**Small inspection rover: product brief**

**Who needs it**
- Building inspectors, duct cleaners and security staff need to see into crawl spaces and ducts and under vehicles without crawling there.
- The product is a radio-controlled, battery-powered camera rover on four wheels.
- We sell 150 a year through dealers, who also repair it.

**Size and movement**
- At most 400 mm wide, 350 mm long and 150 mm high. The aerial may reach 270 mm.
- At most 5 kg without payload.
- Turns round in a passage 600 mm wide.
- Clears a 35 mm obstacle between its wheels.
- At least 1.5 m/s on the level.
- Climbs a 30 degree slope with full payload.

**Load and duty**
- Carries 3.2 kg of instruments on top.
- Survives a loaded landing from 100 mm. Count 190 N upward at each wheel.
- Runs 1.5 hours on a charge.

**Picture and control**
- Live colour picture in unlit spaces.
- 60 m radio reach in line of sight, on licence-free bands.
- Stops and stays put if signal or power fails.

**Environment and service**
- Dust, grit and spray from any side (IP54).
- A dealer changes a wheel or battery in 15 minutes, and a motor within two hours, with ordinary hand tools.

**Cost and making**
- Dealers sell it at about $3,500, so material and labour should stay below $1,200.
- The maker is a small machine shop with one assembly bench.
- There is no budget for moulds, dies or casting patterns.
- One person assembles each rover by hand.

The designer's answer:

**What slope, turn and landing ask of a wheel**

I budget 4.1 kg for the rover. With 3.2 kg on top it weighs 7.3 × 9.81 = 72 N. On a 30 degree slope, with 5% rolling drag, each wheel of 62.5 mm radius needs (36 + 3) × 0.0625 / 4 = 0.61 N m. The landing gives 4 × 190 / 7.3 = 104 m/s², which everything inside must also withstand.

**Turning inside 600 mm**

A steered front axle with 30 degrees of lock would need a circle of about 1.1 m at this wheelbase. Driving the two sides in opposite directions turns the rover within its own diagonal, √(355² + 316²) = 475 mm. So it skids, with no steering linkage.

Skidding costs torque, and a wide, short stance keeps that down. With 285 mm track, 190.5 mm wheelbase and friction of 0.7, each wheel needs 0.7 × 17.9 × 95.25 / 142.5 × 0.0625 = 0.52 N m. A square stance would need 0.78 N m.

One motor per wheel keeps all four driven without belts. Two larger motors would need two belt runs and their tensioners inside the box, and would save none of the four axles.

**Choosing the wheel**

A 150 mm wheel would just meet the height limit, but needs 0.73 N m on the slope. A 100 mm wheel would leave only 30 mm under the screw heads. A 125 mm wheel leaves 42.8 mm unloaded.

The cost aim and the ban on moulds settle its source: a hobby truck wheel, sold with its tyre glued on over foam. It brings a 12 mm hexagon and a 4.2 mm centre hole, which the hub must suit.

The gearmotor is a bought 37 mm, 12 V unit with 50:1 reduction. It runs at 270 rpm free and gives 0.65 N m steadily at 2.5 A. The controller limits it to 4.4 A, or 1.2 N m.

**Getting the motors into a low box**

A gearbox centred on its axle would reach 2.4 mm below the floor's upper face. Lowering the floor to restore a sensible gap would cost about 5 mm of ground clearance. This gearbox has its shaft 7 mm off centre, so I turn its body upward and inboard at 45 degrees. It then clears the floor by 2.5 mm and the end wall by 0.7 mm. Opposite motors stand tail to tail with 22.6 mm between their tags, which sets the 203.2 mm body width.

**Keeping landings off the gearbox**

The wheel's middle stands 40.9 mm outside the wall. Carried directly on a 6 mm motor shaft, even with the gearbox only 3 mm behind the wall's face, 190 N would give 190 × 43.9 / 21.2 = 393 MPa and load the gearbox's own bearings.

Instead, each wheel has an axle in two sealed 6900 bearings, 13.7 mm apart. The outer one takes 190 × 62.9 / 13.7 = 872 N against a static rating of 1,270 N. The axle is 420 stainless. Its weakest section, the 7 mm neck outside the seal, sees 190 × 39.4 / 33.4 = 224 MPa against a yield of 600 MPa.

Two set screws clamp the motor shaft in the axle's socket. At 1.9 kN each, friction holds about 2.4 N m, twice the peak. A 7075 hub carries the wheel, driven by a 2.5 mm spring pin. A set screw takes up its play.

A centring ring joins each gearbox to the wall. It locates on the gearbox's nose and on the inner bearing, so motor and axle share one line.

**Walls that hold the bores**

A folded sheet box would need four separate bearing housings, each aligned at assembly. A casting needs patterns that we cannot buy. I mill four walls from 6061 bar, with both axles' bearing seats in each side wall cut in one set-up. The side wall is 14.5 mm thick, rising to 23 mm at the motors, with pockets down to a 2 mm skin. One design serves left and right.

Lid and floor need only outlines and holes, so they are laser-cut from 1.9 mm 5052 sheet. The lid bends about 0.3 mm under 32 N at its centre, and about 3 mm under the 3.2 × 104 = 333 N of a landing. The battery's strap lies 4.9 mm below it.

A bare lid would let its load slide. On 30 degrees 3.2 kg pulls downhill with 15.7 N, while friction, which I put at 0.2, holds only 0.2 × 27.2 = 5.4 N. So each corner screw of the lid also clamps a strap eye, laser-cut from the same 2.28 mm sheet as the battery's strap. Two hooked straps, to be packed with the rover but not in the model yet, run over the load from the front eyes to the rear ones. They must press it down with 15.7 / 0.2 − 27.2 = 51 N, or 13 N at each eye. A rebound as hard as the landing would add 333 / 4 = 83 N. At its screw hole the eye then sees 96 × 12.4 / 8.3 = 143 MPa against a yield of 190 MPa. The straps' 51 N also bears on the lid, which then bends about 0.3 × 83 / 32 = 0.8 mm at rest and 3 × 384 / 333 = 3.5 mm in a landing, still less than the 4.9 mm above the battery's strap.

**Closing the box against spray**

Lid and floor seat on metal, while a 2 mm foam gasket is squeezed to 1.3 mm on a ledge inside the screws. The sixteen motor screws lead into the box, so each has an O-ring under its flange, as do the panel fittings. Each axle has a spring-loaded lip seal behind a thin guard lip of the wall. A membrane vent evens out the pressure. Floor studs are clinched flush and leave no open holes.

**Picture and radio**

A fixed low-light camera looks through the middle of the front wall, 75 mm above ground, with an LED lamp on either side. A milled bezel stands 2.8 mm proud of the lens barrel. A moving camera would show more, but needs another sealed joint.

Aerials inside a metal box would be screened. The 2.4 GHz receiver and 5.8 GHz transmitter therefore share one outside whip through a diplexer.

**Power, stopping and wiring**

Four 21700 cells give 14.4 V × 4.5 Ah = 65 Wh. At 31 W average that lasts 2.1 hours. The pack sits under a bent strap between the front motors and the controller.

On a lost signal or a flat battery the controller shorts the motors; without power, relays do. When the pack refuses charge, a 6.8 ohm resistor on the floor absorbs braking energy, 17.6² / 6.8 = 46 W at least. I estimate 25 W from the loaded descent, still to be tested.

The front motors' leads run low along the side walls in clips. Every lead to the controller ends in a keyed plug, and none crosses a moving joint.

**Building and opening it**

Motor, ring, axle and bearings go together on the bench, where the set screws can be reached. Each drive then enters its side wall from inside. The four walls are screwed together with sealant, and the floor follows. Controller, battery and plugs go in from above, then hubs and wheels go on, and the lid closes the box, with the strap eyes under its corner screws. Aerial and charging cap come last.

A wheel comes off with one screw. The battery needs the lid's twelve screws, four nuts and a plug. A motor change means taking off its side wall and driving the pin out of its hub, the price of a drive that enters from inside.

**Against the brief**

- Size: 355 × 316 × 125 mm as drawn, and 240 mm over the aerial. Length (at most 350 mm) and height (at most 150 mm, aerial 270 mm) are met; the width (at most 400 mm) is open until the brakes and stronger gearmotors are placed.
- Mass: open until the brakes and stronger gearmotors are chosen. Without them the budget is 4.1 kg; my sum of the pieces is nearer 4.4 kg, to be weighed.
- Turning in 600 mm: met, at 475 mm, or √(400² + 316²) = 510 mm if the brakes take all the width allowed.
- Obstacle of 35 mm: 42.8 mm unloaded. How far the tyres sink under payload is to be tested.
- Speed of 1.5 m/s: met, 1.66 m/s at 254 rpm.
- Slope: average torque, 0.61 N m or 0.63 N m at 4.4 kg, is just within the steady 0.65 N m, but the rear wheels may need an estimated 0.88 N m. With brakes the rover may reach 5 kg, which raises the average to 0.69 N m and the rear wheels' share to 0.99 N m. It then climbs at 270 × (1 − 0.99 / 2.9) = 178 rpm, or 1.16 m/s, and covers the 60 m radio reach in 52 s. But the controller allows only 15 s at 4.4 A before it falls back to 2.5 A. At the 3.6 A or so that 0.99 N m takes, the windings gain the same heat in about 15 × (4.4² − 2.5²) / (3.6² − 2.5²) = 29 s. Longer climbs are therefore missed. They need gearmotors that give 0.99 N m steadily at the present speed; whatever length and mass these add comes out of the brakes' allowance below. It also needs tyre friction of 0.58.
- Payload of 3.2 kg: met by calculation, once the two straps are added. The lid carries the weight, and two straps between its four eyes hold the instruments on 30 degrees with 13 N at each eye. The friction of 0.2 and the force of the rebound are assumptions, to be tested.
- Landing: axle and bearings hold 190 N upward by calculation. The bought wheel, the loaded lid and a landing with sideways slip are to be tested.
- Run time: 2.1 hours with a new pack, less what the brakes draw; the 31 W average is an estimate, to be tested.
- Picture in the dark and 60 m reach: to be tested. Both bands are commonly licence-free, but the transmitter's 200 mW must be checked against each market's limit.
- Stopping and staying put: to be tested on the level, once the control firmware is written; missed on slopes. There is no holding brake, and shorted motors creep. On 30 degrees, without rolling drag, the load turns each wheel with 36 × 0.0625 / 4 = 0.56 N m. Against 2.9 N m at stall that gives 0.56 / 2.9 × 270 = 52 rpm, or 0.34 m/s. Each motor needs a spring-applied brake that grips when signal or power fails and holds the loaded rover on 30 degrees. The four brakes must make do with 400 − 355 = 45 mm of added width, 5 − 4.4 = 0.6 kg including the wider body, and 65 / 1.5 − 31 = 12 W to keep them released; whether they can is to be worked out.
- IP54: to be tested.
- Service times: to be tested. The motor change is the doubtful one.
- Cost: not costed. Bought wheels and motors, flat covers and a common side wall serve it; four brakes and stronger gearmotors count against it.

I have yet to put the brakes, the stronger gearmotors and the payload straps into the model that follows. They hold up its release.

design.py (build123d, millimetres) builds the pieces and their assembly, and ends with product, the parts list, where each made piece names the folder of its shop programs. Its other words: bodies: what moves as one, the first standing still; joins: how the copies of a body hold; joints: a tree, each at 0 in the pose drawn; holds_by: the pair that keeps a setting, or hand, or load; flexible: thin and springy; rolls: how it runs on the floor; cables: drawn only; order: each copy with the way it comes from, and how far; show: about six seconds of the product at work; along: threaded on before the wire is fixed; carries: the load of its use; yearly: how many are made in a year; spec: the ratings, loads, sizes and flows of such a product; drives: what moves each axis; tools: tool points with their payload. Part 1 of 2:

FILE: design.py
"""A radio-controlled four-wheel camera rover that steers by skidding. It faces -y; its right side is -x."""

import copy
import functools
import math

from build123d import *


# Running gear
WHEELBASE, TRACK = 190.5, 285
TYRE_R = 62.5  # also the height of the axles
UNDERSIDE = 44.5  # on unloaded tyres

# Box
BODY_W, BODY_L, WALL_H = 203.2, 254, 58
COVER_T, COVER_CORNER = 1.9, 3  # lid and floor
BEVEL, END_ROUND = 8, 2  # on the end walls
END_T, SIDE_T = 17.5, 14.5
LIP = 8.5  # of the end walls, in front of the side walls' ends
LEDGE_W, LEDGE_DEEP = 3, 1.3  # round the inside of the walls; lid and floor seat on metal, with their screws outside the gasket
GASKET_T, GASKET_W, GASKET_PLAY = 2, 4.5, 0.3  # closed-cell foam, squeezed by 35% on the ledge
COVER_SCREW_X, COVER_SCREW_INSET, LID_SCREW_MID = 93, 12, 79
EYE_T, EYE_W, EYE_AT, EYE_D = 2.28, 13, 7.5, 6.5  # strap eyes for the payload, under the lid's corner screws; they reach past the lid's ends, where a hook gets under them
FLOOR_SCREW_MID = 75  # these wet holes keep clear of the lowest motor screws' holes, which lead into the box
CORNER_SCREW_Y, CORNER_INSET, CORNER_BORE = (-15, 2), 4.8, (7.6, 4.3)  # below the antenna socket; inset from the side wall's end; counterbore
DOWEL_D, DOWEL_L, DOWEL_Y, DOWEL_SEAT = 3, 10, -7.5, 6
DOWEL_TIGHT, DOWEL_FREE = 2.98, 3.2  # its holes in end wall and side wall
POCKET_R = 5  # corners of the lightening pockets
END_SKIN, SIDE_SKIN = 3, 2
SIDE_POCKETS = [(-68, -4, -25, 25), (4, 68, -25, 25), (-107, -83, 14, 25), (83, 107, 14, 25)]  # x0, x1, y0, y1
LAMP_POCKETS = [(-72, -36, -20, 20), (36, 72, -20, 20)]
LENS_POCKET, LENS_SKIN = (-14, 14, -16, 16), 5.5
CAMERA_POCKET, CAMERA_SKIN = (-33, 33, -16, 16), 12.5
REAR_POCKETS = [(-72, 72, -18.5, 12), (-48, 22, 0, 18.5), (46, 72, 0, 18.5)]
COVER_TAP, CORNER_TAP, BEZEL_TAP, BRACKET_TAP = (3, 7, 8.5), (4, 11, 13), (4, 8, 9.5), (3, 5.5, 7)  # thread, its depth, depth drilled
PITCH = {2: 0.4, 3: 0.5, 4: 0.7}
CLEAR = {2: 2.4, 3: 3.4, 4: 4.5}

FLOOR_Z = UNDERSIDE + COVER_T
WALL_Z, LID_Z = FLOOR_Z + WALL_H / 2, FLOOR_Z + WALL_H
COVER_L, SIDE_L, INNER_X = BODY_L - 2 * BEVEL, BODY_L - 2 * LIP, BODY_W / 2 - SIDE_T
COVER_SCREW_END = BODY_L / 2 - COVER_SCREW_INSET
SIDE_SCREWS = {s: (-COVER_SCREW_END, -mid, 0, mid, COVER_SCREW_END) for s, mid in ((-1, FLOOR_SCREW_MID), (1, LID_SCREW_MID))}  # lower and upper edge
FLOOR_SCREWS, LID_SCREWS = ([(s * COVER_SCREW_X, y) for s in (-1, 1) for y in row] + [(0, s * COVER_SCREW_END) for s in (-1, 1)] for row in SIDE_SCREWS.values())
EYE_SCREWS = [p for p in LID_SCREWS if p[0] and abs(p[1]) == COVER_SCREW_END]
PLAIN_SCREWS = [p for p in LID_SCREWS if p not in EYE_SCREWS]
CORNER_HOLES = [(s * (SIDE_L / 2 - CORNER_INSET), y) for s in (-1, 1) for y in CORNER_SCREW_Y]
DOWEL_HOLES = [(s * (SIDE_L / 2 - CORNER_INSET), DOWEL_Y) for s in (-1, 1)]

# Bezel, camera and lamps
BEZEL_W, BEZEL_H, BEZEL_T, BEZEL_BEVEL = 63.5, 38.1, 9.5, 2.5
BEZEL_SCREWS = [(i * 19.05, j * 9.5) for i in (-1, 1) for j in (-1, 1)]
BEZEL_SINK, BEZEL_BORE, BEZEL_FLARE = 9.6, 16, 21
LENS_D, LENS_OUT, LENS_HOLE = 15, 6.7, 15.5
ORING_CORD, ORING_GLAND = 2, (18.2, 2.6)  # squeezed by a fifth round the lens barrel, and kept in by the bezel
CAMERA_W, CAMERA_D, CAMERA_SCREWS = 26, 11, [(-7, 0), (7, 0)]
BRACKET_W, BRACKET_H, BRACKET_T = 28, 50, 1.52  # a plate on the wall's inner face, which comes out between the motors
BRACKET_SCREWS, BRACKET_CABLE_HOLE = [(-9, -20.5), (9, 20.5)], 7
LAMP_X, LAMP_Y, LAMP_D, LAMP_H, LAMP_LED_D, LAMP_LIP_R = 57.15, 8, 12, 5.5, 5, 0.7
LAMP_THREAD, LAMP_BARREL, LAMP_PINS, LAMP_PIN_L = 8, 10, (-1.25, 1.25), 4  # M8 x 0.75

# Fittings of the rear wall and the lid; on the rear wall x runs the other way
TOGGLE_X, TOGGLE_PANEL, TOGGLE_POCKET = (34, -60), 6, (19, 8.6, 2.5)  # main switch, lamp switch
TOGGLE_DROP = 0.7  # below the middle of the bevel
TOGGLE_D, TOGGLE_BUSH, TOGGLE_PIVOT, TOGGLE_LEVER, TOGGLE_TIP, TOGGLE_TILT = 6, 9, 6.9, 10.5, 3, 12.5  # M6 x 0.75
TOGGLE_CASE, TOGGLE_TAGS, TOGGLE_TAG_L = (13.2, 7.9, 9.7), (-4.7, 0, 4.7), 4.2
JACK_AT, JACK_NECK, JACK_LEN, JACK_FLANGE, JACK_MOUTH, JACK_DEEP = (0, 0), 12, 14, (16, 2), 6.3, 10  # 5.5 x 2.5 barrel socket
JACK_FLATS, JACK_NUT, JACK_PIN, JACK_TAGS, JACK_TAG_L = 11, (14, 4.3), 2.45, (0, -4, 4), 4.5
CAP_T, CAP_TAB, TETHER = 2, (8, 9, 25), (4, 1, 8)  # the cap's pull tab: length, width, degrees off the wall; its tether: width, thickness, bow
TETHER_X, TETHER_HOLE = 22, 3  # its barbed stem plugs a hole beside the socket
PANEL_PLAY = 0.2  # on the holes of all panel fittings
PANEL_CORD, GLAND_W, GLAND_DEEP = 1, 1.2, 0.8  # an O-ring under the flange of each, squeezed by a fifth
VENT_AT, VENT_D, VENT_PATCH = (-30, -8), 4, (12.7, 0.3)  # a membrane evens out the pressure and keeps water out
SMA_AT, SMA_D, SMA_OUT, SMA_FLATS, SMA_SLOT_W = (87, 12.5), 6.35, 8, 11, 11.4  # RP-SMA, 1/4-36; the slot holds its hexagon
SMA_BODY, SMA_TAIL = (7, 9.5), (12, 6)  # width and depth behind the panel; length of the ferrule and its depth
SMA_RELIEF = (101, 12, 7.5)  # start, width and depth in the side wall's ends: the socket backs out of its hole with the box screwed together
ANTENNA_TOP, ANTENNA_PIVOT = 240, 22
ANTENNA = [(5, 80), (2.85, 46), (2.3, 14), (2.3, 2)]  # radius, distance below the tip
GROMMET_Y, GROMMET_D, GROMMET_BORE, GROMMET_H = 41, 25, 13, 3
GROMMET_HOLE, GROMMET_GRIP = 19, 0.3  # blind; nothing passes it, and it clears all below with the lid either way round

# Gearmotor, 37 mm, with its stock shaft off the middle
GEARBOX_D, GEARBOX_L, CAN_D, CAN_L, MOTOR_OFF = 37, 24, 34.5, 30.8, 7
PILOT_D, PILOT_PLAY, PILOT_L, MOTOR_RING, MOTOR_TAP = 12, 0.05, 6, 31, 3.5
SHAFT_D, SHAFT_PLAY, SHAFT_FLAT, SHAFT_L, FLAT_L = 6, 0.02, 5.5, 21.5, 12
MOTOR_TAGS, MOTOR_TAG_L = {"plus": MOTOR_OFF + 11, "minus": MOTOR_OFF - 11}, 4  # along y from the shaft; plus is the upper one on all four
MOTOR_LEAN = 45  # the gearbox lies above and inboard of its axle, clear of floor and end wall
GEARBOX_ANGLES = (-120, -60, 60, 120, 0, 180)  # of its threads, from y
MOTOR_Z = -31.5  # the gearbox's face, from the side wall's outer face

# Centring ring: the gearbox's flange. It pilots on the inner bearing and keeps both bearings in; all its screws clamp metal on metal
# Four M3 x 6 enter the gearbox 2.4 to 3.0 mm, and it allows no more; four M3 x 30 from outside enter the ring 6.5 to 7.5 mm; 0.6 N m gives each 1 kN
RING_T, RING_L, RING_RELIEF, END_FLOAT = 8.5, 6.4, (19, 0.5), 0.1  # overall, and under the bearing
GEARBOX_SCREWS, GEARBOX_GRIP, NOTCH_W = GEARBOX_ANGLES[:4], 3.3, 6.4  # their heads lie in open notches
MOTOR_HOLE_D, MOTOR_HOLE_R, MOTOR_HOLE_ANGLES = 3.3, 14.5, (-90, -30, 30, 90)  # about the gearbox's middle, between its own screws
MOTOR_SCREW_D, MOTOR_SCREW_L, MOTOR_SCREW_FLANGE = 3, 30, (6.9, 0.6)  # ISO 7380-2

# Axle, bearings and hub; z = 0 is the side wall's outer face
# Each wheel runs on an axle of its own, in two bearings, which keep its load off the gearmotor's shaft
# Two set screws clamp that shaft in the axle, one on its flat: at 1.5 N m each presses with 1.9 kN, and friction alone holds 2.4 N m, twice the peak
# They are set with the shaft pushed into its gearbox, so that its own end play follows the axle's float
# A loaded landing from 100 mm, 190 N a wheel, puts 870 N on the outer bearing (static rating 1270) and 220 MPa in the neck (yield 600 in its tempered core, 1200 in its hardened skin)
BEARING_D, BEARING_BORE, BEARING_W, BEARING_RINGS = 22, 10, 6, (13.8, 14, 19.3)  # 6900-2RS
BOSS_T, BOSS_R, LEAD_IN = -MOTOR_Z - RING_T, 13.5, 0.4  # the side wall's thickness at the motors, and its radius round the axle
GUARD_T, GUARD_D = 1, 11  # a lip of the wall keeps grit and spray off the seal, which is packed with grease
SEAL_D, SEAL_W, SEAL_GRIP = 18, 4, 0.2  # its rubber rim is so much over its size, and its lip so much under
SEAT_Z = -GUARD_T - SEAL_W - 0.3  # the shoulder of the outer bearing
AXLE_FROM, AXLE_TO = MOTOR_Z + RING_L + END_FLOAT, 25
BEARINGS_Z = (SEAT_Z - BEARING_W, AXLE_FROM)
JOURNAL_D, SHOULDER_D, UNDERCUT = 10.01, 12.5, (9.7, 1.1)  # m5 in the bearings; diameter and width of the grinding reliefs
NECK_D, NECK_PLAY, NECK_FROM, NECK_FLAT = 7, 0.02, 1.5, (6.35, 0.5)  # a cone leads from it into seal and bearing
NECK_LEAD = (0.5, 2)  # depth and length of the taper at its end, which clears what the reamer leaves in the hub
SOCKET_DEEP, SOCKET_DRILLED, REAM_STOCK = 16.5, 17.5, 0.2  # reamed H7 for the 6 mm D-shaft, which enters 15
CLAMP_D, CLAMP_STEP, CLAMP_SCREW = 15.5, 0.5, (4, 5)  # the collar between the bearings, how far it stands back from them, and its set screws
CLAMP_SEATS = [(0, SHAFT_FLAT - SHAFT_D / 2), (120, (SHAFT_D - SHAFT_PLAY) / 2)]  # degrees from the flat, and radius at which each screw bears
COLLAR_D, COLLAR_FROM, COLLAR_TO, SET_SCREW_Z, HUB_D = 15.5, 4.5, 15.5, 10, 13.5
PIN_D, PIN_L, PIN_Z = 2.5, 12, 20  # ISO 8752; it drives the hub and keeps it on, and the set screw takes up the play
HUB_BORE_DEEP, HUB_UNREAMED, HUB_TAP = AXLE_TO - COLLAR_FROM, 0.5, (4, 10.5, 12.5)  # the hub stops on the axle's end
HEX_AF, HEX_PLAY, HEX_L, HEX_LEAD = 12, 0.2, 6, 0.7  # 12 mm hobby wheel hexagon, with a lead-in on hub and rim

# Rim of the bought 2.8 in hobby truck wheel; z = 0 is the wheel's middle plane
FLANGE_R, RIM_HALF, BARREL_R = 34, 24.5, 27.8
BEAD_R, BEAD_IN, BEAD_OUT = 30.5, 19.5, 22
WEB_T, WEB_TOP, NAVE_TOP, NAVE_R = 3.6, 20.5, 13, 9
NAVE_FLOOR, NAVE_DEEP, NAVE_BORE, RIM_ROOT = 3, 5.5, 4.2, 0.6  # the stock hole for an M4 stub axle; only the wheel screw passes it
SPOKE_COUNT, SPOKE_W, SPOKE_SLOT, SPOKE_SLOT_R = 8, 8, (12, 2.6, 1), 19.5
DIMPLE_COUNT, DIMPLE_R, DIMPLE_D, DIMPLE_HEAD = 24, 31.6, 2.4, (1.5, 0.8)
WHEEL_WASHER, WAVE_WASHER = (4.3, 12, 1), (4.3, 9, 0.5)  # ISO 7093 and DIN 137, M4; the wave follows the nylon as it creeps
HEX_END = TRACK / 2 - BODY_W / 2 + NAVE_TOP - NAVE_FLOOR  # the hub's end, on the floor of the rim's pocket

# Tyre; sections are (radius, distance from the middle plane)
CROWN_R, CROWN_END, SHOULDER_END = 59, (55.6, 29), (52.2, 32.8)
LINER = [(56.8, 8), (55.4, 21), (53.7, 28.4), (50.5, 31.4), (43.5, 31.3), (38.5, 28.2), (36, 24)]
INSERT_FLANK = [(BEAD_R + 0.3, 9), (34, 12), (46, 17), (52, 26), (CROWN_R, 26)]
LUG_COUNT, LUG_END, LUG_NOTCHES, NOTCH_DEPTH = 16, (58.5, 31.6), [(8.2, 11.2), (22, 24.6)], 1.8
LUG_PLAN = [(0.3, 0, 9.6), (9.7, 10.6, 18.5), (23.3, 19.8, 26), (37, 21.3, 27.8)]  # across the tread; degrees of the leading and trailing flank
LUG_DRAFT, LUG_PULL = 6, 21
BITER = [(56.3, 31.8), (52.5, 34.9), (45, 34.9), (44.5, 32.3)]  # where a lug runs on down the sidewall
BITER_POCKETS, BITER_POCKET = [(54.4, 33.4, 40), (48.5, 34.9, 0)], (2.6, 4.4, 1)
TREAD_TURN = {-1: 1, 1: -2}  # where the lugs stand, by side

# Battery, controller and radios
CELL_D, PACK_L, PACK_Y = 22, 78, -36  # 21700 cells in their sleeve, two by two, with the protection board on one end
PACK_H = 2 * CELL_D
PAD, PAD_SQUEEZE, PAD_SPOTS = (20, 36, 5), 1.6, [(-26, 0), (26, 0)]  # near the strap's legs, where they bend it least
STUD_D, STUD_L, STRAP_STUD_L = 3, 6, 10  # M3, self-clinching: flush below, and they leave no hole in the floor
STANDOFF_FLATS, STANDOFF_L = 5.5, 8
DECK_Z = FLOOR_Z + STANDOFF_L
PACK_Z = FLOOR_Z + PAD[2] - PAD_SQUEEZE
STRAP_T, STRAP_R, STRAP_ROOT = 2.28, 2.5, 2  # sheet, bend radius, radius at the roots of the tabs
STRAP = (PACK_L + 1, PACK_H + 2 * (PAD[2] - PAD_SQUEEZE), 14, PAD[1], STRAP_T, STRAP_R)  # width inside, height inside, foot, breadth
STRAP_TABS = (PACK_H + 1, 20, 52)  # width between them, height, length
STRAP_HOLES = [(i * 51.5, j * 10) for i in (-1, 1) for j in (-1, 1)]
BOARD_W, BOARD_L, BOARD_T, BOARD_CORNER, BOARD_Y, BOARD_HOLE = 140, 72, 1.6, 3, 31, 3.2
BOARD_SCREWS = [(x, y) for x in (-65, 0, 65) for y in (-31, 31)]
HEAT_BLOCK, HEAT_HOLES, GAP_PAD_T = (70, 25.4, 6.35), [(-30, 0), (30, 0)], 2
STUDS, STRAP_STUDS = [(x, BOARD_Y + y) for x, y in BOARD_SCREWS + HEAT_HOLES], [(x, PACK_Y + y) for x, y in STRAP_HOLES]
DUMP_OHMS, DUMP, DUMP_HOLE, DUMP_HOLE_AT = 6.8, (15.8, 20.7, 5), 3.6, 5.3  # the braking resistor, TO-247; its hole, from the end without leads
DUMP_LEADS, DUMP_LEAD, DUMP_LEAD_Z = (-5.08, 5.08), (1.5, 6, 0.6), 2.5  # cut short, soldered and sleeved
DUMP_AT, DUMP_STUD_L, DUMP_WASHER = (0, 76), 12, (3.2, 7, 0.5)  # on heat paste between the rear motors, far from the cells; a wave washer keeps it pressed
FLOOR_HOLES = [*STUDS, *STRAP_STUDS, DUMP_AT]
RADIO, RADIO_AT, TAPE_T, RADIO_PORT_H = (36, 22, 7), (47, 6), 1, 4
RADIO_PORTS, DIPLEXER_PORTS = (-8, 10), (-11, 0, 11)
CLIP, CLIP_X, CLIP_Y = (10, 12, 11), 80, (-52, 6)  # on the floor, for the front motors' leads
LAMP_CLIP_Y, LEAD_Z = -76.5, WALL_Z + 16  # on the side walls; the light leads pass over the motors
# ways, pitch, length, depth, height of the socket and of the mated pair, pin, hole in the board
CONNECTORS = {"XT60": (2, 7.2, 15.6, 8.2, 16, 24, 4.2, 4.5), "XT30": (2, 5, 10.2, 5.2, 7, 16, 1.6, 1.8),
              "VH2": (2, 3.96, 7.9, 8.5, 10, 16.5, 1.5, 1.7), "VH3": (3, 3.96, 11.8, 8.5, 10, 16.5, 1.5, 1.7), "PH4": (4, 2, 9.9, 4.5, 6, 8, 0.6, 0.75),
              "XH2": (2, 2.5, 7.4, 5.8, 7, 10, 0.8, 1), "XH3": (3, 2.5, 9.9, 5.8, 7, 10, 0.8, 1), "XH4": (4, 2.5, 12.4, 5.8, 7, 10, 0.8, 1)}
VH_LATCH = (5.4, 2, 5)  # width, how far it stands out (10.5 deep in all), height of its hook; it faces away from the relay
# Camera, transmitter, receiver, charge lead, braking resistor and battery each have a housing that no other lead has
SOCKETS = {"battery": ("XT60", -33, -27, 0), "braking resistor": ("XT30", -11, 31, 0),
           "front right motor": ("VH2", -46.5, -12.5, 180), "rear right motor": ("VH2", -46.5, 12.5, 0),
           "front left motor": ("VH2", 46.5, -12.5, 180), "rear left motor": ("VH2", 46.5, 12.5, 0),
           "right lamp": ("XH2", -54, -31, 0), "left lamp": ("XH2", 54, -31, 0),
           "main switch": ("XH2", -36, 31, 0), "lamp switch": ("XH2", 36, 31, 0), "charge": ("VH3", 11.5, 30, 0),
           "camera": ("XH3", -62, -12, 0), "transmitter": ("PH4", -62, -21, 0), "receiver": ("XH4", 52, 31, 0)}

UP, DOWN = (Align.CENTER, Align.CENTER, Align.MIN), (Align.CENTER, Align.CENTER, Align.MAX)


# ---- Shared features

def tapped(thread, deep, drilled):
    """A blind tapped hole, down from z = 0."""
    with BuildPart(mode=Mode.PRIVATE) as hole:
        Cylinder(thread / 2, deep, align=DOWN)
        Cylinder((thread - PITCH[thread]) / 2, drilled, align=DOWN)
    return hole.part


def pockets(boxes, z):
    with BuildSketch(Plane.XY.offset(z), mode=Mode.PRIVATE) as plan:
        for x0, x1, y0, y1 in boxes:
            with Locations(((x0 + x1) / 2, (y0 + y1) / 2)):
                RectangleRounded(x1 - x0, y1 - y0, POCKET_R)
    return plan.sketch


def turned(points):
    """A solid of revolution about z from (radius, z) corners."""
    with BuildPart(mode=Mode.PRIVATE) as solid:
        with BuildSketch(Plane.XZ):
            Polygon(*points, align=None)
        revolve(axis=Axis.Z)
    return solid.part


def both_sides(points):
    return [*points, *[(r, -z) for r, z in points[::-1]]]


def hat(width, height, foot, breadth, sheet, radius):
    """A strip bent to a hat, lying on its crown; the feet's far faces are height above the crown's inner face."""
    x, low, high = (width + sheet) / 2, sheet / 2, height + sheet / 2
    end = width / 2 + sheet + foot
    with BuildPart(mode=Mode.PRIVATE) as strip:
        with BuildSketch(Plane.XZ):
            with BuildLine():
                FilletPolyline((-end, high), (-x, high), (-x, low), (x, low), (x, high), (end, high), radius=radius + sheet / 2)
            trace(line_width=sheet)
        extrude(amount=breadth / 2, both=True)
    return strip.part


def gland(neck):
    """Diameter of the recess for the O-ring round a panel fitting."""
    return round(neck + 2 * GLAND_W, 1)


def on_gearbox(radius, angle):
    """A point about the gearbox's middle, with the shaft at the origin."""
    return radius * math.sin(math.radians(angle)), MOTOR_OFF + radius * math.cos(math.radians(angle))


def ledges(thickness):
    """What the gaskets' ledges take from a wall's two inner edges."""
    with BuildPart(mode=Mode.PRIVATE) as strips:
        with Locations([(0, s * (WALL_H - LEDGE_DEEP) / 2, -thickness) for s in (-1, 1)]):
            Box(BODY_L, LEDGE_DEEP, LEDGE_W, align=UP)
    return strips.part


# ---- Walls: z = 0 is the outer face, y is up

AXLES = [(s * WHEELBASE / 2, TYRE_R - WALL_Z) for s in (-1, 1)]
MOTOR_SEATS = [Location((x, y, MOTOR_Z), (0, 0, math.copysign(MOTOR_LEAN, x))) for x, y in AXLES]
GEARBOX_HOLES, RING_HOLES = ([on_gearbox(MOTOR_RING / 2, angle) for angle in angles] for angles in (GEARBOX_ANGLES, GEARBOX_SCREWS))
MOTOR_HOLES = [on_gearbox(MOTOR_HOLE_R, angle) for angle in MOTOR_HOLE_ANGLES]
BOSS_SLANT = math.asin((GEARBOX_D / 2 - BOSS_R) / MOTOR_OFF)  # of the straight flanks between the round of the axle and that of the gearbox
BOSS_CORNERS = [(s * r * math.cos(BOSS_SLANT), y - r * math.sin(BOSS_SLANT)) for s, r, y in
                ((1, BOSS_R, 0), (1, GEARBOX_D / 2, MOTOR_OFF), (-1, GEARBOX_D / 2, MOTOR_OFF), (-1, BOSS_R, 0))]
MOTOR_SCREWS = [tuple((seat * Pos(hole)).position)[:2] for seat in MOTOR_SEATS for hole in MOTOR_HOLES]
TOGGLE_SEATS = [Location((x, (WALL_H - BEVEL) / 2, -BEVEL / 2), (-45, 0, 0)) * Pos(0, -TOGGLE_DROP, -TOGGLE_PANEL) for x in TOGGLE_X]
LAMPS = [(-LAMP_X, LAMP_Y), (LAMP_X, LAMP_Y)]
SMA_SLOT = (REAR_POCKETS[0][1] - POCKET_R, SMA_AT[0] + 2)  # centres of its ends
SMA_RELIEFS = [(*sorted((s * SMA_RELIEF[0], s * BODY_L / 2)), SMA_AT[1] - SMA_RELIEF[1] / 2, SMA_AT[1] + SMA_RELIEF[1] / 2) for s in (-1, 1)]
TETHER_AT = (JACK_AT[0] + TETHER_X, JACK_AT[1])
# Mouths of the holes in the walls' edges, z pointing out of the metal
END_COVER_HOLES = [Location((0, s * WALL_H / 2, -COVER_SCREW_INSET), (-90 * s, 0, 0)) for s in (-1, 1)]
END_CORNER_HOLES = [Location((s * INNER_X, y, -LIP - CORNER_INSET), (0, 90 * s, 0)) for s in (-1, 1) for y in CORNER_SCREW_Y]
END_DOWEL_HOLES = [Location((s * INNER_X, DOWEL_Y, -LIP - CORNER_INSET), (0, 90 * s, 0)) for s in (-1, 1)]
SIDE_COVER_HOLES = [Location((x, s * WALL_H / 2, COVER_SCREW_X - BODY_W / 2), (-90 * s, 0, 0)) for s in (-1, 1) for x in SIDE_SCREWS[s]]


def end_wall():
    """What front and rear wall share: bevels, rebates for the side walls, ledges, and the holes in the edges."""
    with BuildPart(mode=Mode.PRIVATE) as wall:
        with BuildSketch(Plane.YZ) as section:
            Rectangle(WALL_H, END_T, align=(Align.CENTER, Align.MAX))
            chamfer(section.vertices().group_by(Axis.Y)[-1], BEVEL)
        extrude(amount=BODY_W / 2, both=True)
        with BuildSketch(Plane.XZ) as plan:
            Rectangle(BODY_W, LIP, align=(Align.CENTER, Align.MAX))
            fillet(plan.vertices().group_by(Axis.Y)[-1], END_ROUND)
            Rectangle(2 * INNER_X, END_T, align=(Align.CENTER, Align.MAX))
        extrude(amount=WALL_H, both=True, mode=Mode.INTERSECT)
        add(ledges(END_T), mode=Mode.SUBTRACT)
        with Locations(END_COVER_HOLES):
            add(tapped(*COVER_TAP), mode=Mode.SUBTRACT)
        with Locations(END_CORNER_HOLES):
            add(tapped(*CORNER_TAP), mode=Mode.SUBTRACT)
        with Locations(END_DOWEL_HOLES):
            Hole(DOWEL_TIGHT / 2, DOWEL_SEAT + 1)
    return wall.part


def make_front_wall():
    with BuildPart() as wall:
        add(end_wall())
        extrude(pockets(LAMP_POCKETS, -END_SKIN), amount=-END_T, mode=Mode.SUBTRACT)
        extrude(pockets([LENS_POCKET], -LENS_SKIN), amount=-END_T, mode=Mode.SUBTRACT)
        extrude(pockets([CAMERA_POCKET], -CAMERA_SKIN), amount=-END_T, mode=Mode.SUBTRACT)
        CounterBoreHole(LENS_HOLE / 2, ORING_GLAND[0] / 2, ORING_GLAND[1])
        with Locations(LAMPS):
            CounterBoreHole((LAMP_THREAD + PANEL_PLAY) / 2, gland(LAMP_THREAD) / 2, GLAND_DEEP)
        with Locations(BEZEL_SCREWS):
            add(tapped(*BEZEL_TAP), mode=Mode.SUBTRACT)
        with Locations([Location((x, y, -END_T), (180, 0, 0)) for x, y in BRACKET_SCREWS]):
            add(tapped(*BRACKET_TAP), mode=Mode.SUBTRACT)
    return wall.part


def make_rear_wall():
    with BuildPart() as wall:
        add(end_wall())
        extrude(pockets(REAR_POCKETS, -END_SKIN), amount=-END_T, mode=Mode.SUBTRACT)
        with BuildSketch(Plane.XY.offset(-END_SKIN)):
            with Locations((sum(SMA_SLOT) / 2, SMA_AT[1])):
                SlotCenterToCenter(SMA_SLOT[1] - SMA_SLOT[0], SMA_SLOT_W)
        extrude(amount=-END_T, mode=Mode.SUBTRACT)
        with BuildSketch(*[Plane(seat) for seat in TOGGLE_SEATS]):
            RectangleRounded(*TOGGLE_POCKET)
        extrude(amount=-END_T - TOGGLE_POCKET[1], mode=Mode.SUBTRACT)
        with Locations(TOGGLE_SEATS):
            Cylinder((TOGGLE_D + PANEL_PLAY) / 2, TOGGLE_BUSH, align=UP, mode=Mode.SUBTRACT)
            Cylinder(gland(TOGGLE_D) / 2, GLAND_DEEP, align=UP, mode=Mode.SUBTRACT)
        with BuildSketch(), Locations(JACK_AT):  # two flats keep the socket from turning
            Circle((JACK_NECK + PANEL_PLAY) / 2)
            Rectangle(2 * JACK_NECK, JACK_FLATS + PANEL_PLAY, mode=Mode.INTERSECT)
        extrude(amount=-END_T, mode=Mode.SUBTRACT)
        with Locations(JACK_AT):
            Hole(gland(JACK_NECK) / 2, GLAND_DEEP)
        with Locations(Location((*SMA_AT, -END_SKIN), (180, 0, 0))):
            CounterBoreHole(round(SMA_D + PANEL_PLAY, 1) / 2, gland(SMA_D) / 2, GLAND_DEEP, END_SKIN)
        with Locations(VENT_AT):
            Hole(VENT_D / 2)
        with Locations(TETHER_AT):
            Hole(TETHER_HOLE / 2)
    return wall.part


def boss_outline():
    """Of a side wall's boss, and of the centring ring that stands on it."""
    with BuildSketch(mode=Mode.PRIVATE) as outline:
        with BuildLine():
            Line(*BOSS_CORNERS[:2])
            ThreePointArc(BOSS_CORNERS[1], (0, MOTOR_OFF + GEARBOX_D / 2), BOSS_CORNERS[2])
            Line(*BOSS_CORNERS[2:])
            ThreePointArc(BOSS_CORNERS[3], (0, -BOSS_R), BOSS_CORNERS[0])
        make_face()
    return outline.sketch


def make_side_wall():
    with BuildPart() as wall:
        Box(SIDE_L, WALL_H, SIDE_T, align=DOWN)
        extrude(pockets(SIDE_POCKETS, -SIDE_SKIN), amount=-SIDE_T, mode=Mode.SUBTRACT)
        add(ledges(SIDE_T), mode=Mode.SUBTRACT)
        extrude(pockets(SMA_RELIEFS, SMA_RELIEF[2] - SIDE_T), amount=-SIDE_T, mode=Mode.SUBTRACT)
        with BuildSketch(*[Plane(seat).offset(RING_T) for seat in MOTOR_SEATS]):  # bosses for the bearings and the gearboxes
            add(boss_outline())
        extrude(amount=BOSS_T - SIDE_T, dir=(0, 0, 1))
        with Locations(AXLES):
            Hole(GUARD_D / 2)
        with Locations([Location((x, y, -BOSS_T), (180, 0, 0)) for x, y in AXLES]):
            CounterSinkHole(BEARING_D / 2, BEARING_D / 2 + LEAD_IN, BOSS_T + SEAT_Z, 90)
        with Locations([Location((x, y, SEAT_Z), (180, 0, 0)) for x, y in AXLES]):
            CounterSinkHole(SEAL_D / 2, SEAL_D / 2 + LEAD_IN, -SEAT_Z - GUARD_T, 90)
        with Locations(MOTOR_SCREWS):
            CounterBoreHole(MOTOR_HOLE_D / 2, gland(MOTOR_SCREW_D) / 2, GLAND_DEEP)
        with Locations(CORNER_HOLES):
            CounterBoreHole(CLEAR[4] / 2, CORNER_BORE[0] / 2, CORNER_BORE[1])
        with Locations([(x, y, -SIDE_T) for x, y in DOWEL_HOLES]):
            Hole(DOWEL_FREE / 2, DOWEL_L - DOWEL_SEAT + 1)
        with Locations(SIDE_COVER_HOLES):
            add(tapped(*COVER_TAP), mode=Mode.SUBTRACT)
    return wall.part


# ---- Lid, floor and gaskets

def cover(screws):
    with BuildPart(mode=Mode.PRIVATE) as plate:
        with BuildSketch():
            RectangleRounded(BODY_W, COVER_L, COVER_CORNER)
            with Locations(screws):
                Circle(CLEAR[3] / 2, mode=Mode.SUBTRACT)
        extrude(amount=COVER_T)
    return plate.part


def make_lid():
    with BuildPart() as lid:
        add(cover(LID_SCREWS))
        with Locations((0, GROMMET_Y)):
            Hole(GROMMET_HOLE / 2)
    return lid.part


def make_strap_eye():
    """Its screw hole is the origin, and the eye points along y."""
    with BuildPart() as eye:
        with BuildSketch():
            with Locations((0, EYE_AT / 2)):
                SlotCenterToCenter(EYE_AT, EYE_W, rotation=90)
            Circle(CLEAR[3] / 2, mode=Mode.SUBTRACT)
            with Locations((0, EYE_AT)):
                Circle(EYE_D / 2, mode=Mode.SUBTRACT)
        extrude(amount=EYE_T)
    return eye.part


def make_floor():
    with BuildPart() as floor:
        add(cover(FLOOR_SCREWS))
        with Locations(FLOOR_HOLES):
            Hole(STUD_D / 2)
    return floor.part


def make_gasket():
    wide, long = (inside + 2 * (LEDGE_W - GASKET_PLAY) for inside in (2 * INNER_X, BODY_L - 2 * END_T))
    with BuildPart() as gasket:
        with BuildSketch():
            RectangleRounded(wide, long, COVER_CORNER)
            RectangleRounded(wide - 2 * GASKET_W, long - 2 * GASKET_W, COVER_CORNER, mode=Mode.SUBTRACT)
        extrude(amount=GASKET_T)
    return gasket.part


def make_grommet():
    with BuildPart() as grommet:
        with BuildSketch(Plane.XZ) as section:
            top, r, bore, hole = COVER_T + GROMMET_H, GROMMET_D / 2, GROMMET_BORE / 2, (GROMMET_HOLE + GROMMET_GRIP) / 2
            Polygon((0, 1), (bore, 1), (bore, top), (r, top), (r, COVER_T), (hole, COVER_T), (hole, 0), (r - 1, 0), (hole - 0.5, -2), (bore, -2), (bore, 0.2), (0, 0.2), align=None)
            fillet(section.vertices().group_by(Axis.Y)[-1], 2)
        revolve(axis=Axis.Z)
    return grommet.part


# ---- Bezel, camera and lamps

def make_bezel():
    with BuildPart() as bezel:
        Box(BEZEL_W, BEZEL_H, BEZEL_T, align=UP)
        chamfer(bezel.edges().group_by(Axis.Z)[-1], BEZEL_BEVEL)
        with Locations((0, 0, BEZEL_T)):
            CounterSinkHole(BEZEL_BORE / 2, BEZEL_FLARE / 2, counter_sink_angle=90)
            with Locations(BEZEL_SCREWS):
                CounterSinkHole(CLEAR[4] / 2, BEZEL_SINK / 2, counter_sink_angle=90)
    return bezel.part


def make_o_ring(bore, cord=PANEL_CORD):
    with BuildPart() as ring:
        Torus((bore + cord) / 2, cord / 2)
    return ring.part


LENS_TOP = LENS_OUT + END_T  # above the camera's back


def make_camera_bracket():
    with BuildPart() as bracket:
        with BuildSketch():
            RectangleRounded(BRACKET_W, BRACKET_H, COVER_CORNER)
        extrude(amount=BRACKET_T)
        Hole(BRACKET_CABLE_HOLE / 2)
        with Locations(CAMERA_SCREWS):
            Hole(CLEAR[2] / 2)
        with Locations(BRACKET_SCREWS):
            Hole(CLEAR[3] / 2)
    return bracket.part


def make_camera():
    with BuildPart() as camera:
        with BuildSketch():
            RectangleRounded(CAMERA_W, CAMERA_W, 2)
        extrude(amount=CAMERA_D)
        Cylinder(LENS_D / 2, LENS_TOP, align=UP)
        chamfer(camera.edges().sort_by(Axis.Z)[-1], 0.6)
        with Locations((0, 0, LENS_TOP)):
            Cone(LENS_D / 2 - 3, LENS_D / 2 - 1.5, 1.5, align=DOWN, mode=Mode.SUBTRACT)
        Cylinder(2.5, 3, align=DOWN)  # cable outlet
        with Locations(CAMERA_SCREWS):
            Cylinder(1, 4.5, align=UP, mode=Mode.SUBTRACT)
    return camera.part


def make_camera_lens():
    with BuildPart() as lens:
        with BuildSketch(Plane.XZ):
            with BuildLine():
                dome = TangentArc((0, LENS_TOP - 0.2), (LENS_D / 2 - 3.3, LENS_TOP - 1.5), tangent=(1, 0))
                Polyline(dome @ 1, (0, LENS_TOP - 1.5), dome @ 0)
            make_face()
        revolve(axis=Axis.Z)
    return lens.part


def make_lamp_holder():
    with BuildPart() as holder:
        r, led, thread = LAMP_D / 2, LAMP_LED_D / 2, LAMP_THREAD / 2
        add(turned([(0, 1), (led + 0.3, 1), (r - 1.6, LAMP_H), (r - 0.3, LAMP_H), (r, 0), (thread, 0), (thread, -LAMP_BARREL), (0, -LAMP_BARREL)]))
        fillet(holder.edges().group_by(Axis.Z)[-1], LAMP_LIP_R)
        with Locations([(x, 0, -LAMP_BARREL) for x in LAMP_PINS]):
            Cylinder(0.4, LAMP_PIN_L, align=DOWN)
    return holder.part


def make_lamp_led():
    with BuildPart() as led:
        with Locations((0, 0, 1)):
            Cylinder(LAMP_LED_D / 2, LAMP_H - 2, align=UP)
        fillet(led.edges().sort_by(Axis.Z)[-1], LAMP_LED_D / 2 - 0.5)
    return led.part


# ---- Switches, charge socket and antenna

def make_toggle_bush():
    with BuildPart() as bush:
        Box(*TOGGLE_CASE[:2], 0.6, align=DOWN)
        Cylinder(TOGGLE_D / 2, TOGGLE_BUSH, align=UP)
        chamfer(bush.edges().group_by(Axis.Z)[-1], 0.4)
        with Locations((0, 0, TOGGLE_PIVOT - 0.4 * TOGGLE_D)):
            Cylinder(0.36 * TOGGLE_D + 0.05, TOGGLE_BUSH, align=UP, mode=Mode.SUBTRACT)
    return bush.part


def make_toggle_case():
    long, wide, high = TOGGLE_CASE
    with BuildPart() as case:
        with Locations((0, 0, -0.6)):
            Box(long - 0.4, wide - 0.4, high - 0.6, align=DOWN)
        chamfer(case.edges().group_by(Axis.Z)[0], 0.5)
        with Locations([(x, 0, -high) for x in TOGGLE_TAGS]):
            Box(0.8, 2, TOGGLE_TAG_L, align=DOWN)
    return case.part


def make_toggle_lever():
    reach = TOGGLE_BUSH - TOGGLE_PIVOT + TOGGLE_LEVER - TOGGLE_TIP / 2
    with BuildPart() as lever:
        with Locations(Location((0, 0, TOGGLE_PIVOT), (0, -TOGGLE_TILT, 0))):
            Sphere(0.36 * TOGGLE_D)
            Cone(0.17 * TOGGLE_D, TOGGLE_TIP / 2, reach, align=UP)
            with Locations((0, 0, reach)):
                Sphere(TOGGLE_TIP / 2)
    return lever.part


def make_charge_socket():
    with BuildPart() as socket:
        Cylinder(JACK_NECK / 2, JACK_LEN, align=DOWN)
        Box(JACK_NECK, JACK_FLATS, 2 * JACK_LEN, mode=Mode.INTERSECT)
        Cylinder(JACK_FLANGE[0] / 2, JACK_FLANGE[1], align=UP)
        chamfer(socket.edges().group_by(Axis.Z)[-1], 0.5)
        with Locations((0, 0, JACK_FLANGE[1] - JACK_DEEP)):
            Cylinder(JACK_MOUTH / 2, JACK_DEEP, align=UP, mode=Mode.SUBTRACT)
            Cylinder(JACK_PIN / 2, JACK_DEEP - 1, align=UP)
        with Locations([(0, y, -JACK_LEN) for y in JACK_TAGS]):
            Box(2.2, 0.4, JACK_TAG_L, align=DOWN)
    return socket.part


def make_socket_cap():
    """z = 0 is the socket's flange."""
    r, plug, wall = JACK_FLANGE[0] / 2, JACK_MOUTH / 2 + 0.15, -JACK_FLANGE[1]
    stem, barb = TETHER_HOLE / 2 + 0.1, wall - END_SKIN
    with BuildPart() as cap:
        add(turned([(0, CAP_T), (r - 0.6, CAP_T), (r, CAP_T - 0.6), (r, 0), (plug, 0), (plug, -4), (plug - 0.6, -5), (JACK_PIN / 2 + 0.4, -5), (JACK_PIN / 2 + 0.4, 0), (0, 0)]))
        with BuildSketch(Plane(Location((2 - r, 0, 0), (0, CAP_TAB[2], 0)))):  # pull tab
            RectangleRounded(CAP_TAB[0] + 2, CAP_TAB[1], 2, align=(Align.MAX, Align.CENTER))
        extrude(amount=CAP_T)
        with BuildSketch(Plane.XZ):  # tether
            with BuildLine():
                ThreePointArc((r - 2, CAP_T / 2), ((r - 2 + TETHER_X) / 2, TETHER[2]), (TETHER_X, -0.5))
            trace(line_width=TETHER[1])
        extrude(amount=TETHER[0] / 2, both=True)
        with Locations((TETHER_X, 0)):
            add(turned([(0, 0), (2 * stem, 0), (2 * stem, wall), (stem, wall), (stem, barb), (stem + 0.4, barb), (stem - 0.6, barb - 3), (0, barb - 3)]))
    return cap.part


def make_antenna_socket():
    with BuildPart() as socket:
        Cylinder(SMA_D / 2, END_SKIN + SMA_OUT, align=UP)
        with BuildSketch():
            RegularPolygon(SMA_FLATS / 2, 6, major_radius=False)
        extrude(amount=-2)
        Box(SMA_BODY[0], SMA_BODY[0], SMA_BODY[1], align=DOWN)
        with Locations(Location((0, 0, -SMA_TAIL[1]), (0, -90, 0))):
            Cylinder(1.6, SMA_TAIL[0], align=UP)  # ferrule of the coaxial lead
    return socket.part


def make_vent_patch():
    with BuildPart() as patch:
        Cylinder(VENT_PATCH[0] / 2, VENT_PATCH[1], align=DOWN)
    return patch.part


def make_antenna():
    """Along z from the socket's nose to the knuckle, then up along y."""
    # The knuckle, which folds and holds by its own detent, is drawn solid
    r, long, reach = ANTENNA[0][0], ANTENNA_TOP - WALL_Z - SMA_AT[1], ANTENNA_PIVOT - SMA_OUT
    with BuildPart() as whip:
        with BuildSketch(Plane.XZ) as section:
            Polygon((0, -r), (r, -r), *[(a, long - b) for a, b in ANTENNA[:-1]], (ANTENNA[-1][0], long), (0, long), align=None)
            corners = section.vertices().filter_by(lambda v: v.X > 0).sort_by(Axis.Y)
            fillet([corners[0], corners[-1]], ANTENNA[-1][1])
            fillet(section.vertices().filter_by(lambda v: v.X > 0 and r < v.Y < long - ANTENNA[-2][1] - 1), 150)
            with Locations([(ANTENNA[-1][0], long - z) for z in (10, 12)]):
                Circle(0.3, mode=Mode.SUBTRACT)
        revolve(axis=Axis.Z)
    with BuildPart() as antenna:
        add(turned([(SMA_D / 2, -5), (r - 0.5, -5), (r, -4.5), (r, 5), (r - 0.6, 5.6), (r - 0.6, reach), (0, reach), (0, 0), (SMA_D / 2, 0)]))
        with Locations(Location((0, 0, reach), (-90, 0, 0))):
            add(whip.part)
    return antenna.part


# ---- Drive

def make_gearmotor():
    end = -GEARBOX_L - CAN_L
    with BuildPart() as motor:
        with Locations((0, MOTOR_OFF)):
            Cylinder(CAN_D / 2, -end, align=DOWN)
            fillet(motor.edges().sort_by(Axis.Z)[0], 2)
            Cylinder(GEARBOX_D / 2, 3, align=DOWN)  # front plate
            Cylinder(GEARBOX_D / 2 - 0.3, GEARBOX_L, align=DOWN)
            Cylinder(5, 2.5 - end, align=DOWN)  # rear bearing
        with Locations([(0, y, end) for y in MOTOR_TAGS.values()]):
            Box(3, 0.5, MOTOR_TAG_L, align=DOWN)
        with Locations(GEARBOX_HOLES):
            Hole(1.5, MOTOR_TAP)
        Cylinder((PILOT_D - PILOT_PLAY) / 2, PILOT_L, align=UP)
        Hole(SHAFT_D / 2 + SHAFT_PLAY, PILOT_L)
    return motor.part


def make_motor_shaft():
    with BuildPart() as shaft:
        with Locations((0, 0, SHAFT_L)):
            Cylinder((SHAFT_D - SHAFT_PLAY) / 2, SHAFT_L + PILOT_L - 0.1, align=DOWN)
        chamfer(shaft.edges().sort_by(Axis.Z)[-1], 0.7)
        with Locations((0, SHAFT_FLAT, SHAFT_L)):
            Box(SHAFT_D, SHAFT_D, FLAT_L, align=DOWN, mode=Mode.SUBTRACT)
    return shaft.part


def make_bearing_inner():
    with BuildPart() as ring:
        Cylinder(BEARING_RINGS[0] / 2, BEARING_W, align=UP)
        Hole(BEARING_BORE / 2)
    return ring.part


def make_bearing_outer():
    with BuildPart() as ring:
        Cylinder(BEARING_D / 2, BEARING_W, align=UP)
        Hole(BEARING_RINGS[1] / 2)
        with Locations((0, 0, 0), (0, 0, BEARING_W)):
            Hole(BEARING_RINGS[2] / 2, 0.3)  # the seals lie below the rings' faces
    return ring.part


def make_shaft_seal():
    """Its closed back lies on z = 0, toward the bearing. The open side and the sprung lip face the weather, so that water presses the lip shut."""
    r, R = (BEARING_BORE - SEAL_GRIP) / 2, (SEAL_D + SEAL_GRIP) / 2  # lip and rim as they are before fitting
    with BuildPart() as seal:
        add(turned([(r + 0.9, 0), (R, 0), (R, SEAL_W - 0.4), (R - 0.3, SEAL_W), (R - 1.1, SEAL_W), (R - 1.1, 1.1), (r + 1.3, 1.1),
                    (r + 1.3, SEAL_W - 0.3), (r + 0.7, SEAL_W - 0.3), (r, SEAL_W - 1), (r, SEAL_W - 1.3), (r + 0.7, 1.1)]))
        with Locations((0, 0, SEAL_W - 1.3)):
            Torus(r + 1.5, 0.4)  # garter spring
    return seal.part


SHOULDERS_Z = (AXLE_FROM + BEARING_W, BEARINGS_Z[0])
CLAMP_FROM, CLAMP_TO = SHOULDERS_Z[0] + CLAMP_STEP, SHOULDERS_Z[1] - CLAMP_STEP
CLAMP_AXES = [Rot(0, 0, angle) * Location((0, 0, sum(SHOULDERS_Z) / 2), (-90, 0, 0)) for angle, _ in CLAMP_SEATS]
NECK_R = (NECK_D - NECK_PLAY) / 2
# (radius, z) from the motor's end to the collar, and from there to the wheel's end
AXLE_INNER = [(JOURNAL_D / 2 - LEAD_IN, AXLE_FROM), (JOURNAL_D / 2, AXLE_FROM + LEAD_IN), (JOURNAL_D / 2, SHOULDERS_Z[0]), (SHOULDER_D / 2, SHOULDERS_Z[0]),
              (SHOULDER_D / 2, CLAMP_FROM), (CLAMP_D / 2, CLAMP_FROM)]

AXLE_OUTER = [(CLAMP_D / 2, CLAMP_TO), (SHOULDER_D / 2, CLAMP_TO), (SHOULDER_D / 2, SHOULDERS_Z[1]), (JOURNAL_D / 2, SHOULDERS_Z[1]), (JOURNAL_D / 2, -GUARD_T),
              (NECK_R, NECK_FROM), (NECK_R, AXLE_TO - NECK_LEAD[1]), (NECK_R - NECK_LEAD[0], AXLE_TO)]
UNDERCUTS_Z = (SHOULDERS_Z[0] - UNDERCUT[1], SHOULDERS_Z[1])
NECK_FLAT_Y = NECK_D / 2 - NECK_FLAT[1]
PIN_AXIS = Location((0, 0, PIN_Z), (-90, 0, 0))


def make_axle():
    with BuildPart() as axle:
        add(turned([(0, AXLE_FROM), *AXLE_INNER, *AXLE_OUTER, (0, AXLE_TO)]))
        with BuildSketch(Plane.XZ), Locations([(UNDERCUT[0] / 2, z) for z in UNDERCUTS_Z]):
            Rectangle(SHOULDER_D, UNDERCUT[1], align=Align.MIN)
        revolve(axis=Axis.Z, mode=Mode.SUBTRACT)
        with Locations(Location((0, 0, AXLE_FROM), (180, 0, 0))):
            CounterSinkHole(SHAFT_D / 2, SHAFT_D / 2 + LEAD_IN, SOCKET_DEEP, 90)
            Hole((SHAFT_D - REAM_STOCK) / 2, SOCKET_DRILLED)
        with Locations(CLAMP_AXES):
            Cylinder(CLAMP_SCREW[0] / 2, CLAMP_D, align=UP, mode=Mode.SUBTRACT)
        with Locations((0, NECK_FLAT_Y + NECK_D / 2, SET_SCREW_Z)):
            Box(NECK_D, NECK_D, NECK_FLAT[0], mode=Mode.SUBTRACT)
        with Locations(PIN_AXIS):
            Hole(PIN_D / 2)
    return axle.part


def make_centring_ring():
    """z = 0 is the gearbox's face."""
    with BuildPart() as ring:
        extrude(boss_outline(), amount=RING_T, dir=(0, 0, 1))
        with Locations(Rot(180, 0, 0)):
            CounterSinkHole(PILOT_D / 2, PILOT_D / 2 + LEAD_IN, RING_L, 90)
        with Locations((0, 0, RING_T)):
            Hole(BEARING_D / 2, RING_T - RING_L)
            Cone(BEARING_D / 2, BEARING_D / 2 + LEAD_IN, LEAD_IN, align=DOWN, mode=Mode.SUBTRACT)
        with Locations((0, 0, RING_L)):
            Hole(RING_RELIEF[0] / 2, RING_RELIEF[1])  # it touches the outer ring only
        with BuildSketch(Plane.XY.offset(GEARBOX_GRIP)):
            for angle in GEARBOX_SCREWS:
                SlotCenterPoint(on_gearbox(GEARBOX_D / 2, angle), on_gearbox(MOTOR_RING / 2, angle), NOTCH_W)
        extrude(amount=RING_T, mode=Mode.SUBTRACT)
        with Locations(RING_HOLES):
            Hole(MOTOR_HOLE_D / 2)
        with Locations(MOTOR_HOLES):
            Hole(MOTOR_SCREW_D / 2)  # tapped right through
    return ring.part


# (radius, z) from the wheel's end to the motor's
HUB_OUTLINE = [(HEX_AF / 2 - HEX_LEAD, HEX_END), (HUB_D / 2, HEX_END - 1.2), (HUB_D / 2, COLLAR_TO + 1), (COLLAR_D / 2, COLLAR_TO),
               (COLLAR_D / 2, COLLAR_FROM + LEAD_IN), (COLLAR_D / 2 - LEAD_IN, COLLAR_FROM)]


def make_hub():
    with BuildPart() as hub:
        add(turned([(0, HEX_END), *HUB_OUTLINE, (0, COLLAR_FROM)]))
        with BuildSketch(Plane.XY.offset(HEX_END)):
            Circle(COLLAR_D / 2)
            RegularPolygon((HEX_AF - HEX_PLAY) / 2, 6, major_radius=False, mode=Mode.SUBTRACT)
        extrude(amount=-HEX_L, mode=Mode.SUBTRACT)
        with Locations(Location((0, 0, COLLAR_FROM), (180, 0, 0))):
            CounterSinkHole(NECK_D / 2, NECK_D / 2 + LEAD_IN, HUB_BORE_DEEP - HUB_UNREAMED, 90)
            Hole((NECK_D - REAM_STOCK) / 2, HUB_BORE_DEEP)
        with Locations((0, 0, HEX_END)):
            add(tapped(*HUB_TAP), mode=Mode.SUBTRACT)
        with Locations(Location((0, 0, SET_SCREW_Z), (-90, 0, 0))):
            Cylinder(2, COLLAR_D, align=UP, mode=Mode.SUBTRACT)
        with Locations(PIN_AXIS):
            Hole(PIN_D / 2)
    return hub.part


# ---- Wheel

@functools.cache
def make_rim():
    slope, seat = (WEB_TOP - NAVE_TOP) / (BARREL_R - NAVE_R), NAVE_TOP - NAVE_FLOOR
    bed = [(FLANGE_R - 0.5, RIM_HALF), (FLANGE_R, RIM_HALF - 0.6), (FLANGE_R, BEAD_OUT + 0.1), (BEAD_R, BEAD_OUT), (BEAD_R, BEAD_IN),
           (BEAD_R + 1.5, BEAD_IN - 0.2), (BEAD_R + 1.5, BEAD_IN - 1.3), (BEAD_R, BEAD_IN - 1.6)]  # flange, bead seat and its rib
    with BuildPart() as rim:
        with BuildSketch(Plane.XZ) as section:
            Polygon((NAVE_BORE / 2, NAVE_TOP), (NAVE_R, NAVE_TOP), (BARREL_R, WEB_TOP), (BARREL_R + 0.2, RIM_HALF - 1.6), (BARREL_R + 1.2, RIM_HALF - 1.6), (BARREL_R + 1.6, RIM_HALF),
                    *both_sides(bed), (BARREL_R + 1.5, -RIM_HALF), (BARREL_R + 0.7, 1 - RIM_HALF), (BARREL_R, WEB_TOP - WEB_T),
                    (NAVE_R, NAVE_TOP - WEB_T), (NAVE_R - 0.2, seat - NAVE_DEEP), (NAVE_BORE / 2, seat - NAVE_DEEP), align=None)
            roots = [(BARREL_R, WEB_TOP), (BARREL_R, WEB_TOP - WEB_T), (NAVE_R, NAVE_TOP - WEB_T), *both_sides([bed[3], bed[4], bed[7]])]
            fillet([section.vertices().sort_by_distance(root)[0] for root in roots], RIM_ROOT)
        revolve(axis=Axis.Z)
        with BuildSketch(Plane.XY.offset(seat)):
            RegularPolygon(HEX_AF / 2, 6, major_radius=False)
        extrude(amount=-NAVE_DEEP, taper=-0.7, mode=Mode.SUBTRACT)
        with BuildSketch(Plane.XY.offset(seat - NAVE_DEEP + HEX_LEAD)):
            RegularPolygon(HEX_AF / 2, 6, major_radius=False)
        extrude(amount=-HEX_LEAD, taper=-45, mode=Mode.SUBTRACT)
        with BuildSketch(Plane.XY.offset(NAVE_TOP - WEB_T - 1)) as windows:
            Circle(BARREL_R - 0.7)
            with PolarLocations(BARREL_R / 2, SPOKE_COUNT):
                Rectangle(BARREL_R, SPOKE_W + 0.4, mode=Mode.SUBTRACT)
            fillet(windows.vertices(), 1.2)
        extrude(amount=WEB_TOP - NAVE_TOP + WEB_T + 1.5, taper=-1.5, mode=Mode.SUBTRACT)
        floor = Location((SPOKE_SLOT_R, 0, NAVE_TOP + slope * (SPOKE_SLOT_R - NAVE_R) - SPOKE_SLOT[2]), (0, -math.degrees(math.atan(slope)), 0))
        with BuildSketch(*[Plane(turn * floor) for turn in PolarLocations(0, SPOKE_COUNT).locations]):
            Rectangle(*SPOKE_SLOT[:2])
        extrude(amount=SPOKE_SLOT[2] + 0.5, taper=-25, mode=Mode.SUBTRACT)
        with Locations((0, 0, RIM_HALF)), PolarLocations(DIMPLE_R, DIMPLE_COUNT, 180 / DIMPLE_COUNT):
            Cone(DIMPLE_D / 2 - 0.2, DIMPLE_D / 2 + 0.2, 2, mode=Mode.SUBTRACT)
        with Locations((0, 0, RIM_HALF - 1)), PolarLocations(DIMPLE_R, DIMPLE_COUNT, 180 / DIMPLE_COUNT):
            Cylinder(DIMPLE_HEAD[0] / 2, DIMPLE_HEAD[1], align=UP)  # imitation bead-lock screws
    return rim.part


def tyre_room(mouth):
    """Section of the room in the casing; mouth gives its corners from the bead inward."""
    with BuildSketch(mode=Mode.PRIVATE) as room:
        Polygon((CROWN_R - 2, 0), *both_sides([*LINER, *mouth]), align=None)
        fillet(room.vertices().filter_by(lambda v: v.X > LINER[-1][0] and abs(v.Y) > LINER[0][1]), 5)
    return room.sketch


def tread_r(z):
    return TYRE_R - (TYRE_R - LUG_END[0]) * (z / LUG_END[1]) ** 2


def tread_lug(hand):
    """Half a chevron: three blocks on a bar, which runs on over the shoulder."""
    lead, trail = ([(hand * tread_r(row[0]) * math.sin(math.radians(row[k] - LUG_PULL)), row[0]) for row in LUG_PLAN] for k in (1, 2))
    with BuildPart(mode=Mode.PRIVATE) as bar:
        with BuildSketch(Plane.YZ.offset(LINER[-1][0])):
            Polygon(*(trail + lead[::-1])[::hand], align=None)
        extrude(amount=TYRE_R - LINER[-1][0] + 1)
        draft(bar.faces().filter_by(Axis.X, reverse=True), Plane.YZ.offset(TYRE_R - 3), LUG_DRAFT)
    with BuildPart(mode=Mode.PRIVATE) as lug:
        with BuildSketch(Plane.YZ):
            with BuildLine():
                top = ThreePointArc((LUG_END[0], -LUG_END[1]), (TYRE_R, 0), LUG_END)
                Polyline(top @ 1, *BITER, *[(r + 0.7, z + 0.7) for r, z in LINER[3::-1]], (LINER[0][0] + 0.7, -LINER[0][1]), top @ 0)
            make_face()
            for a, b in LUG_NOTCHES:
                floor = tread_r((a + b) / 2) - NOTCH_DEPTH
                Polygon((floor, a + 0.4), (floor + 4, a - 0.4), (floor + 4, b + 0.4), (floor, b - 0.4), align=None, mode=Mode.SUBTRACT)
        revolve(axis=Axis.Z)
        add(bar.part, mode=Mode.INTERSECT)
        with Locations([Location((r, (lead[-1][0] + trail[-1][0]) / 2, z), (0, lean, 0)) for r, z, lean in BITER_POCKETS]):
            Box(*BITER_POCKET[:2], 2 * BITER_POCKET[2], mode=Mode.SUBTRACT)
    return lug.part


TYRE_MOUTH = [(LINER[-1][0] - 0.3, BEAD_IN), (BEAD_R - 2, BEAD_IN)]


@functools.cache
def make_tyre():
    chevron = [tread_lug(1), Rot(0, 0, 180 / LUG_COUNT) * Rot(180, 0, 0) * tread_lug(-1)]
    with BuildPart() as tyre:
        with BuildSketch(Plane.XZ):
            with BuildLine():
                crown = ThreePointArc((CROWN_END[0], -CROWN_END[1]), (CROWN_R, 0), CROWN_END)
                shoulder = TangentArc(CROWN_END, SHOULDER_END, tangent=crown % 1)
                sidewall = TangentArc(SHOULDER_END, (FLANGE_R, RIM_HALF - 0.6), tangent=shoulder % 1)
                bead = Polyline(sidewall @ 1, (FLANGE_R, BEAD_OUT), (BEAD_R, BEAD_OUT), (BEAD_R, 0))
                mirror([shoulder, sidewall, *bead.edges()], about=Plane.XZ)
            make_face()
            add(tyre_room(TYRE_MOUTH), mode=Mode.SUBTRACT)
        revolve(axis=Axis.Z)
        add([copy.deepcopy(lug).rotate(Axis.Z, k * 360 / LUG_COUNT) for k in range(LUG_COUNT) for lug in chevron])
    return tyre.part


def make_tyre_insert():
    with BuildPart() as insert:
        with BuildSketch(Plane.XZ):
            add(tyre_room(TYRE_MOUTH))
            Polygon(*both_sides([(BEAD_R + 0.1, 1), *INSERT_FLANK]), align=None, mode=Mode.INTERSECT)
        revolve(axis=Axis.Z)
    return insert.part


# ---- Battery, controller and radios

def make_battery():
    with BuildPart() as pack:
        with BuildSketch(Plane.YZ), Locations((0, CELL_D)):
            with GridLocations(CELL_D, CELL_D, 2, 2):
                Circle(CELL_D / 2)
            RectangleRounded(PACK_H - 3, PACK_H - 3, CELL_D / 2)  # the sleeve, drawn in between the cells
        extrude(amount=PACK_L / 2, both=True)
    return pack.part


def make_battery_pad():
    with BuildPart() as pad:
        with BuildSketch():
            RectangleRounded(*PAD[:2], COVER_CORNER)
        extrude(amount=PAD[2])
    return pad.part


def make_battery_strap():
    y, low, top = (STRAP_TABS[0] + STRAP_T) / 2, STRAP_T / 2, STRAP_TABS[1]
    with BuildPart() as strap:
        add(hat(*STRAP))
        with BuildSketch(Plane.YZ):  # tabs before and behind the pack
            with BuildLine():
                FilletPolyline((-y, top), (-y, low), (y, low), (y, top), radius=STRAP_R + STRAP_T / 2)
            trace(line_width=STRAP_T)
        extrude(amount=STRAP_TABS[2] / 2, both=True)
        fillet([strap.edges().sort_by_distance((i * STRAP_TABS[2] / 2, j * STRAP[3] / 2, low))[0] for i in (-1, 1) for j in (-1, 1)], STRAP_ROOT)
        with Locations(STRAP_HOLES):
            Hole(CLEAR[3] / 2)
    return strap.part


def pins(kind):
    ways, pitch = CONNECTORS[kind][:2]
    return [((k - (ways - 1) / 2) * pitch, 0) for k in range(ways)]


def socket_place(name):
    _, x, y, turn = SOCKETS[name]
    return Location((x, y, BOARD_T), (0, 0, turn))


def make_controller():
    with BuildPart() as board:
        with BuildSketch():
            RectangleRounded(BOARD_W, BOARD_L, BOARD_CORNER)
            with Locations(BOARD_SCREWS):
                Circle(BOARD_HOLE / 2, mode=Mode.SUBTRACT)
            for kind, x, y, turn in SOCKETS.values():
                with Locations(Location((x, y), turn)), Locations(pins(kind)):
                    Circle(CONNECTORS[kind][7] / 2, mode=Mode.SUBTRACT)
        extrude(amount=BOARD_T)
    return board.part
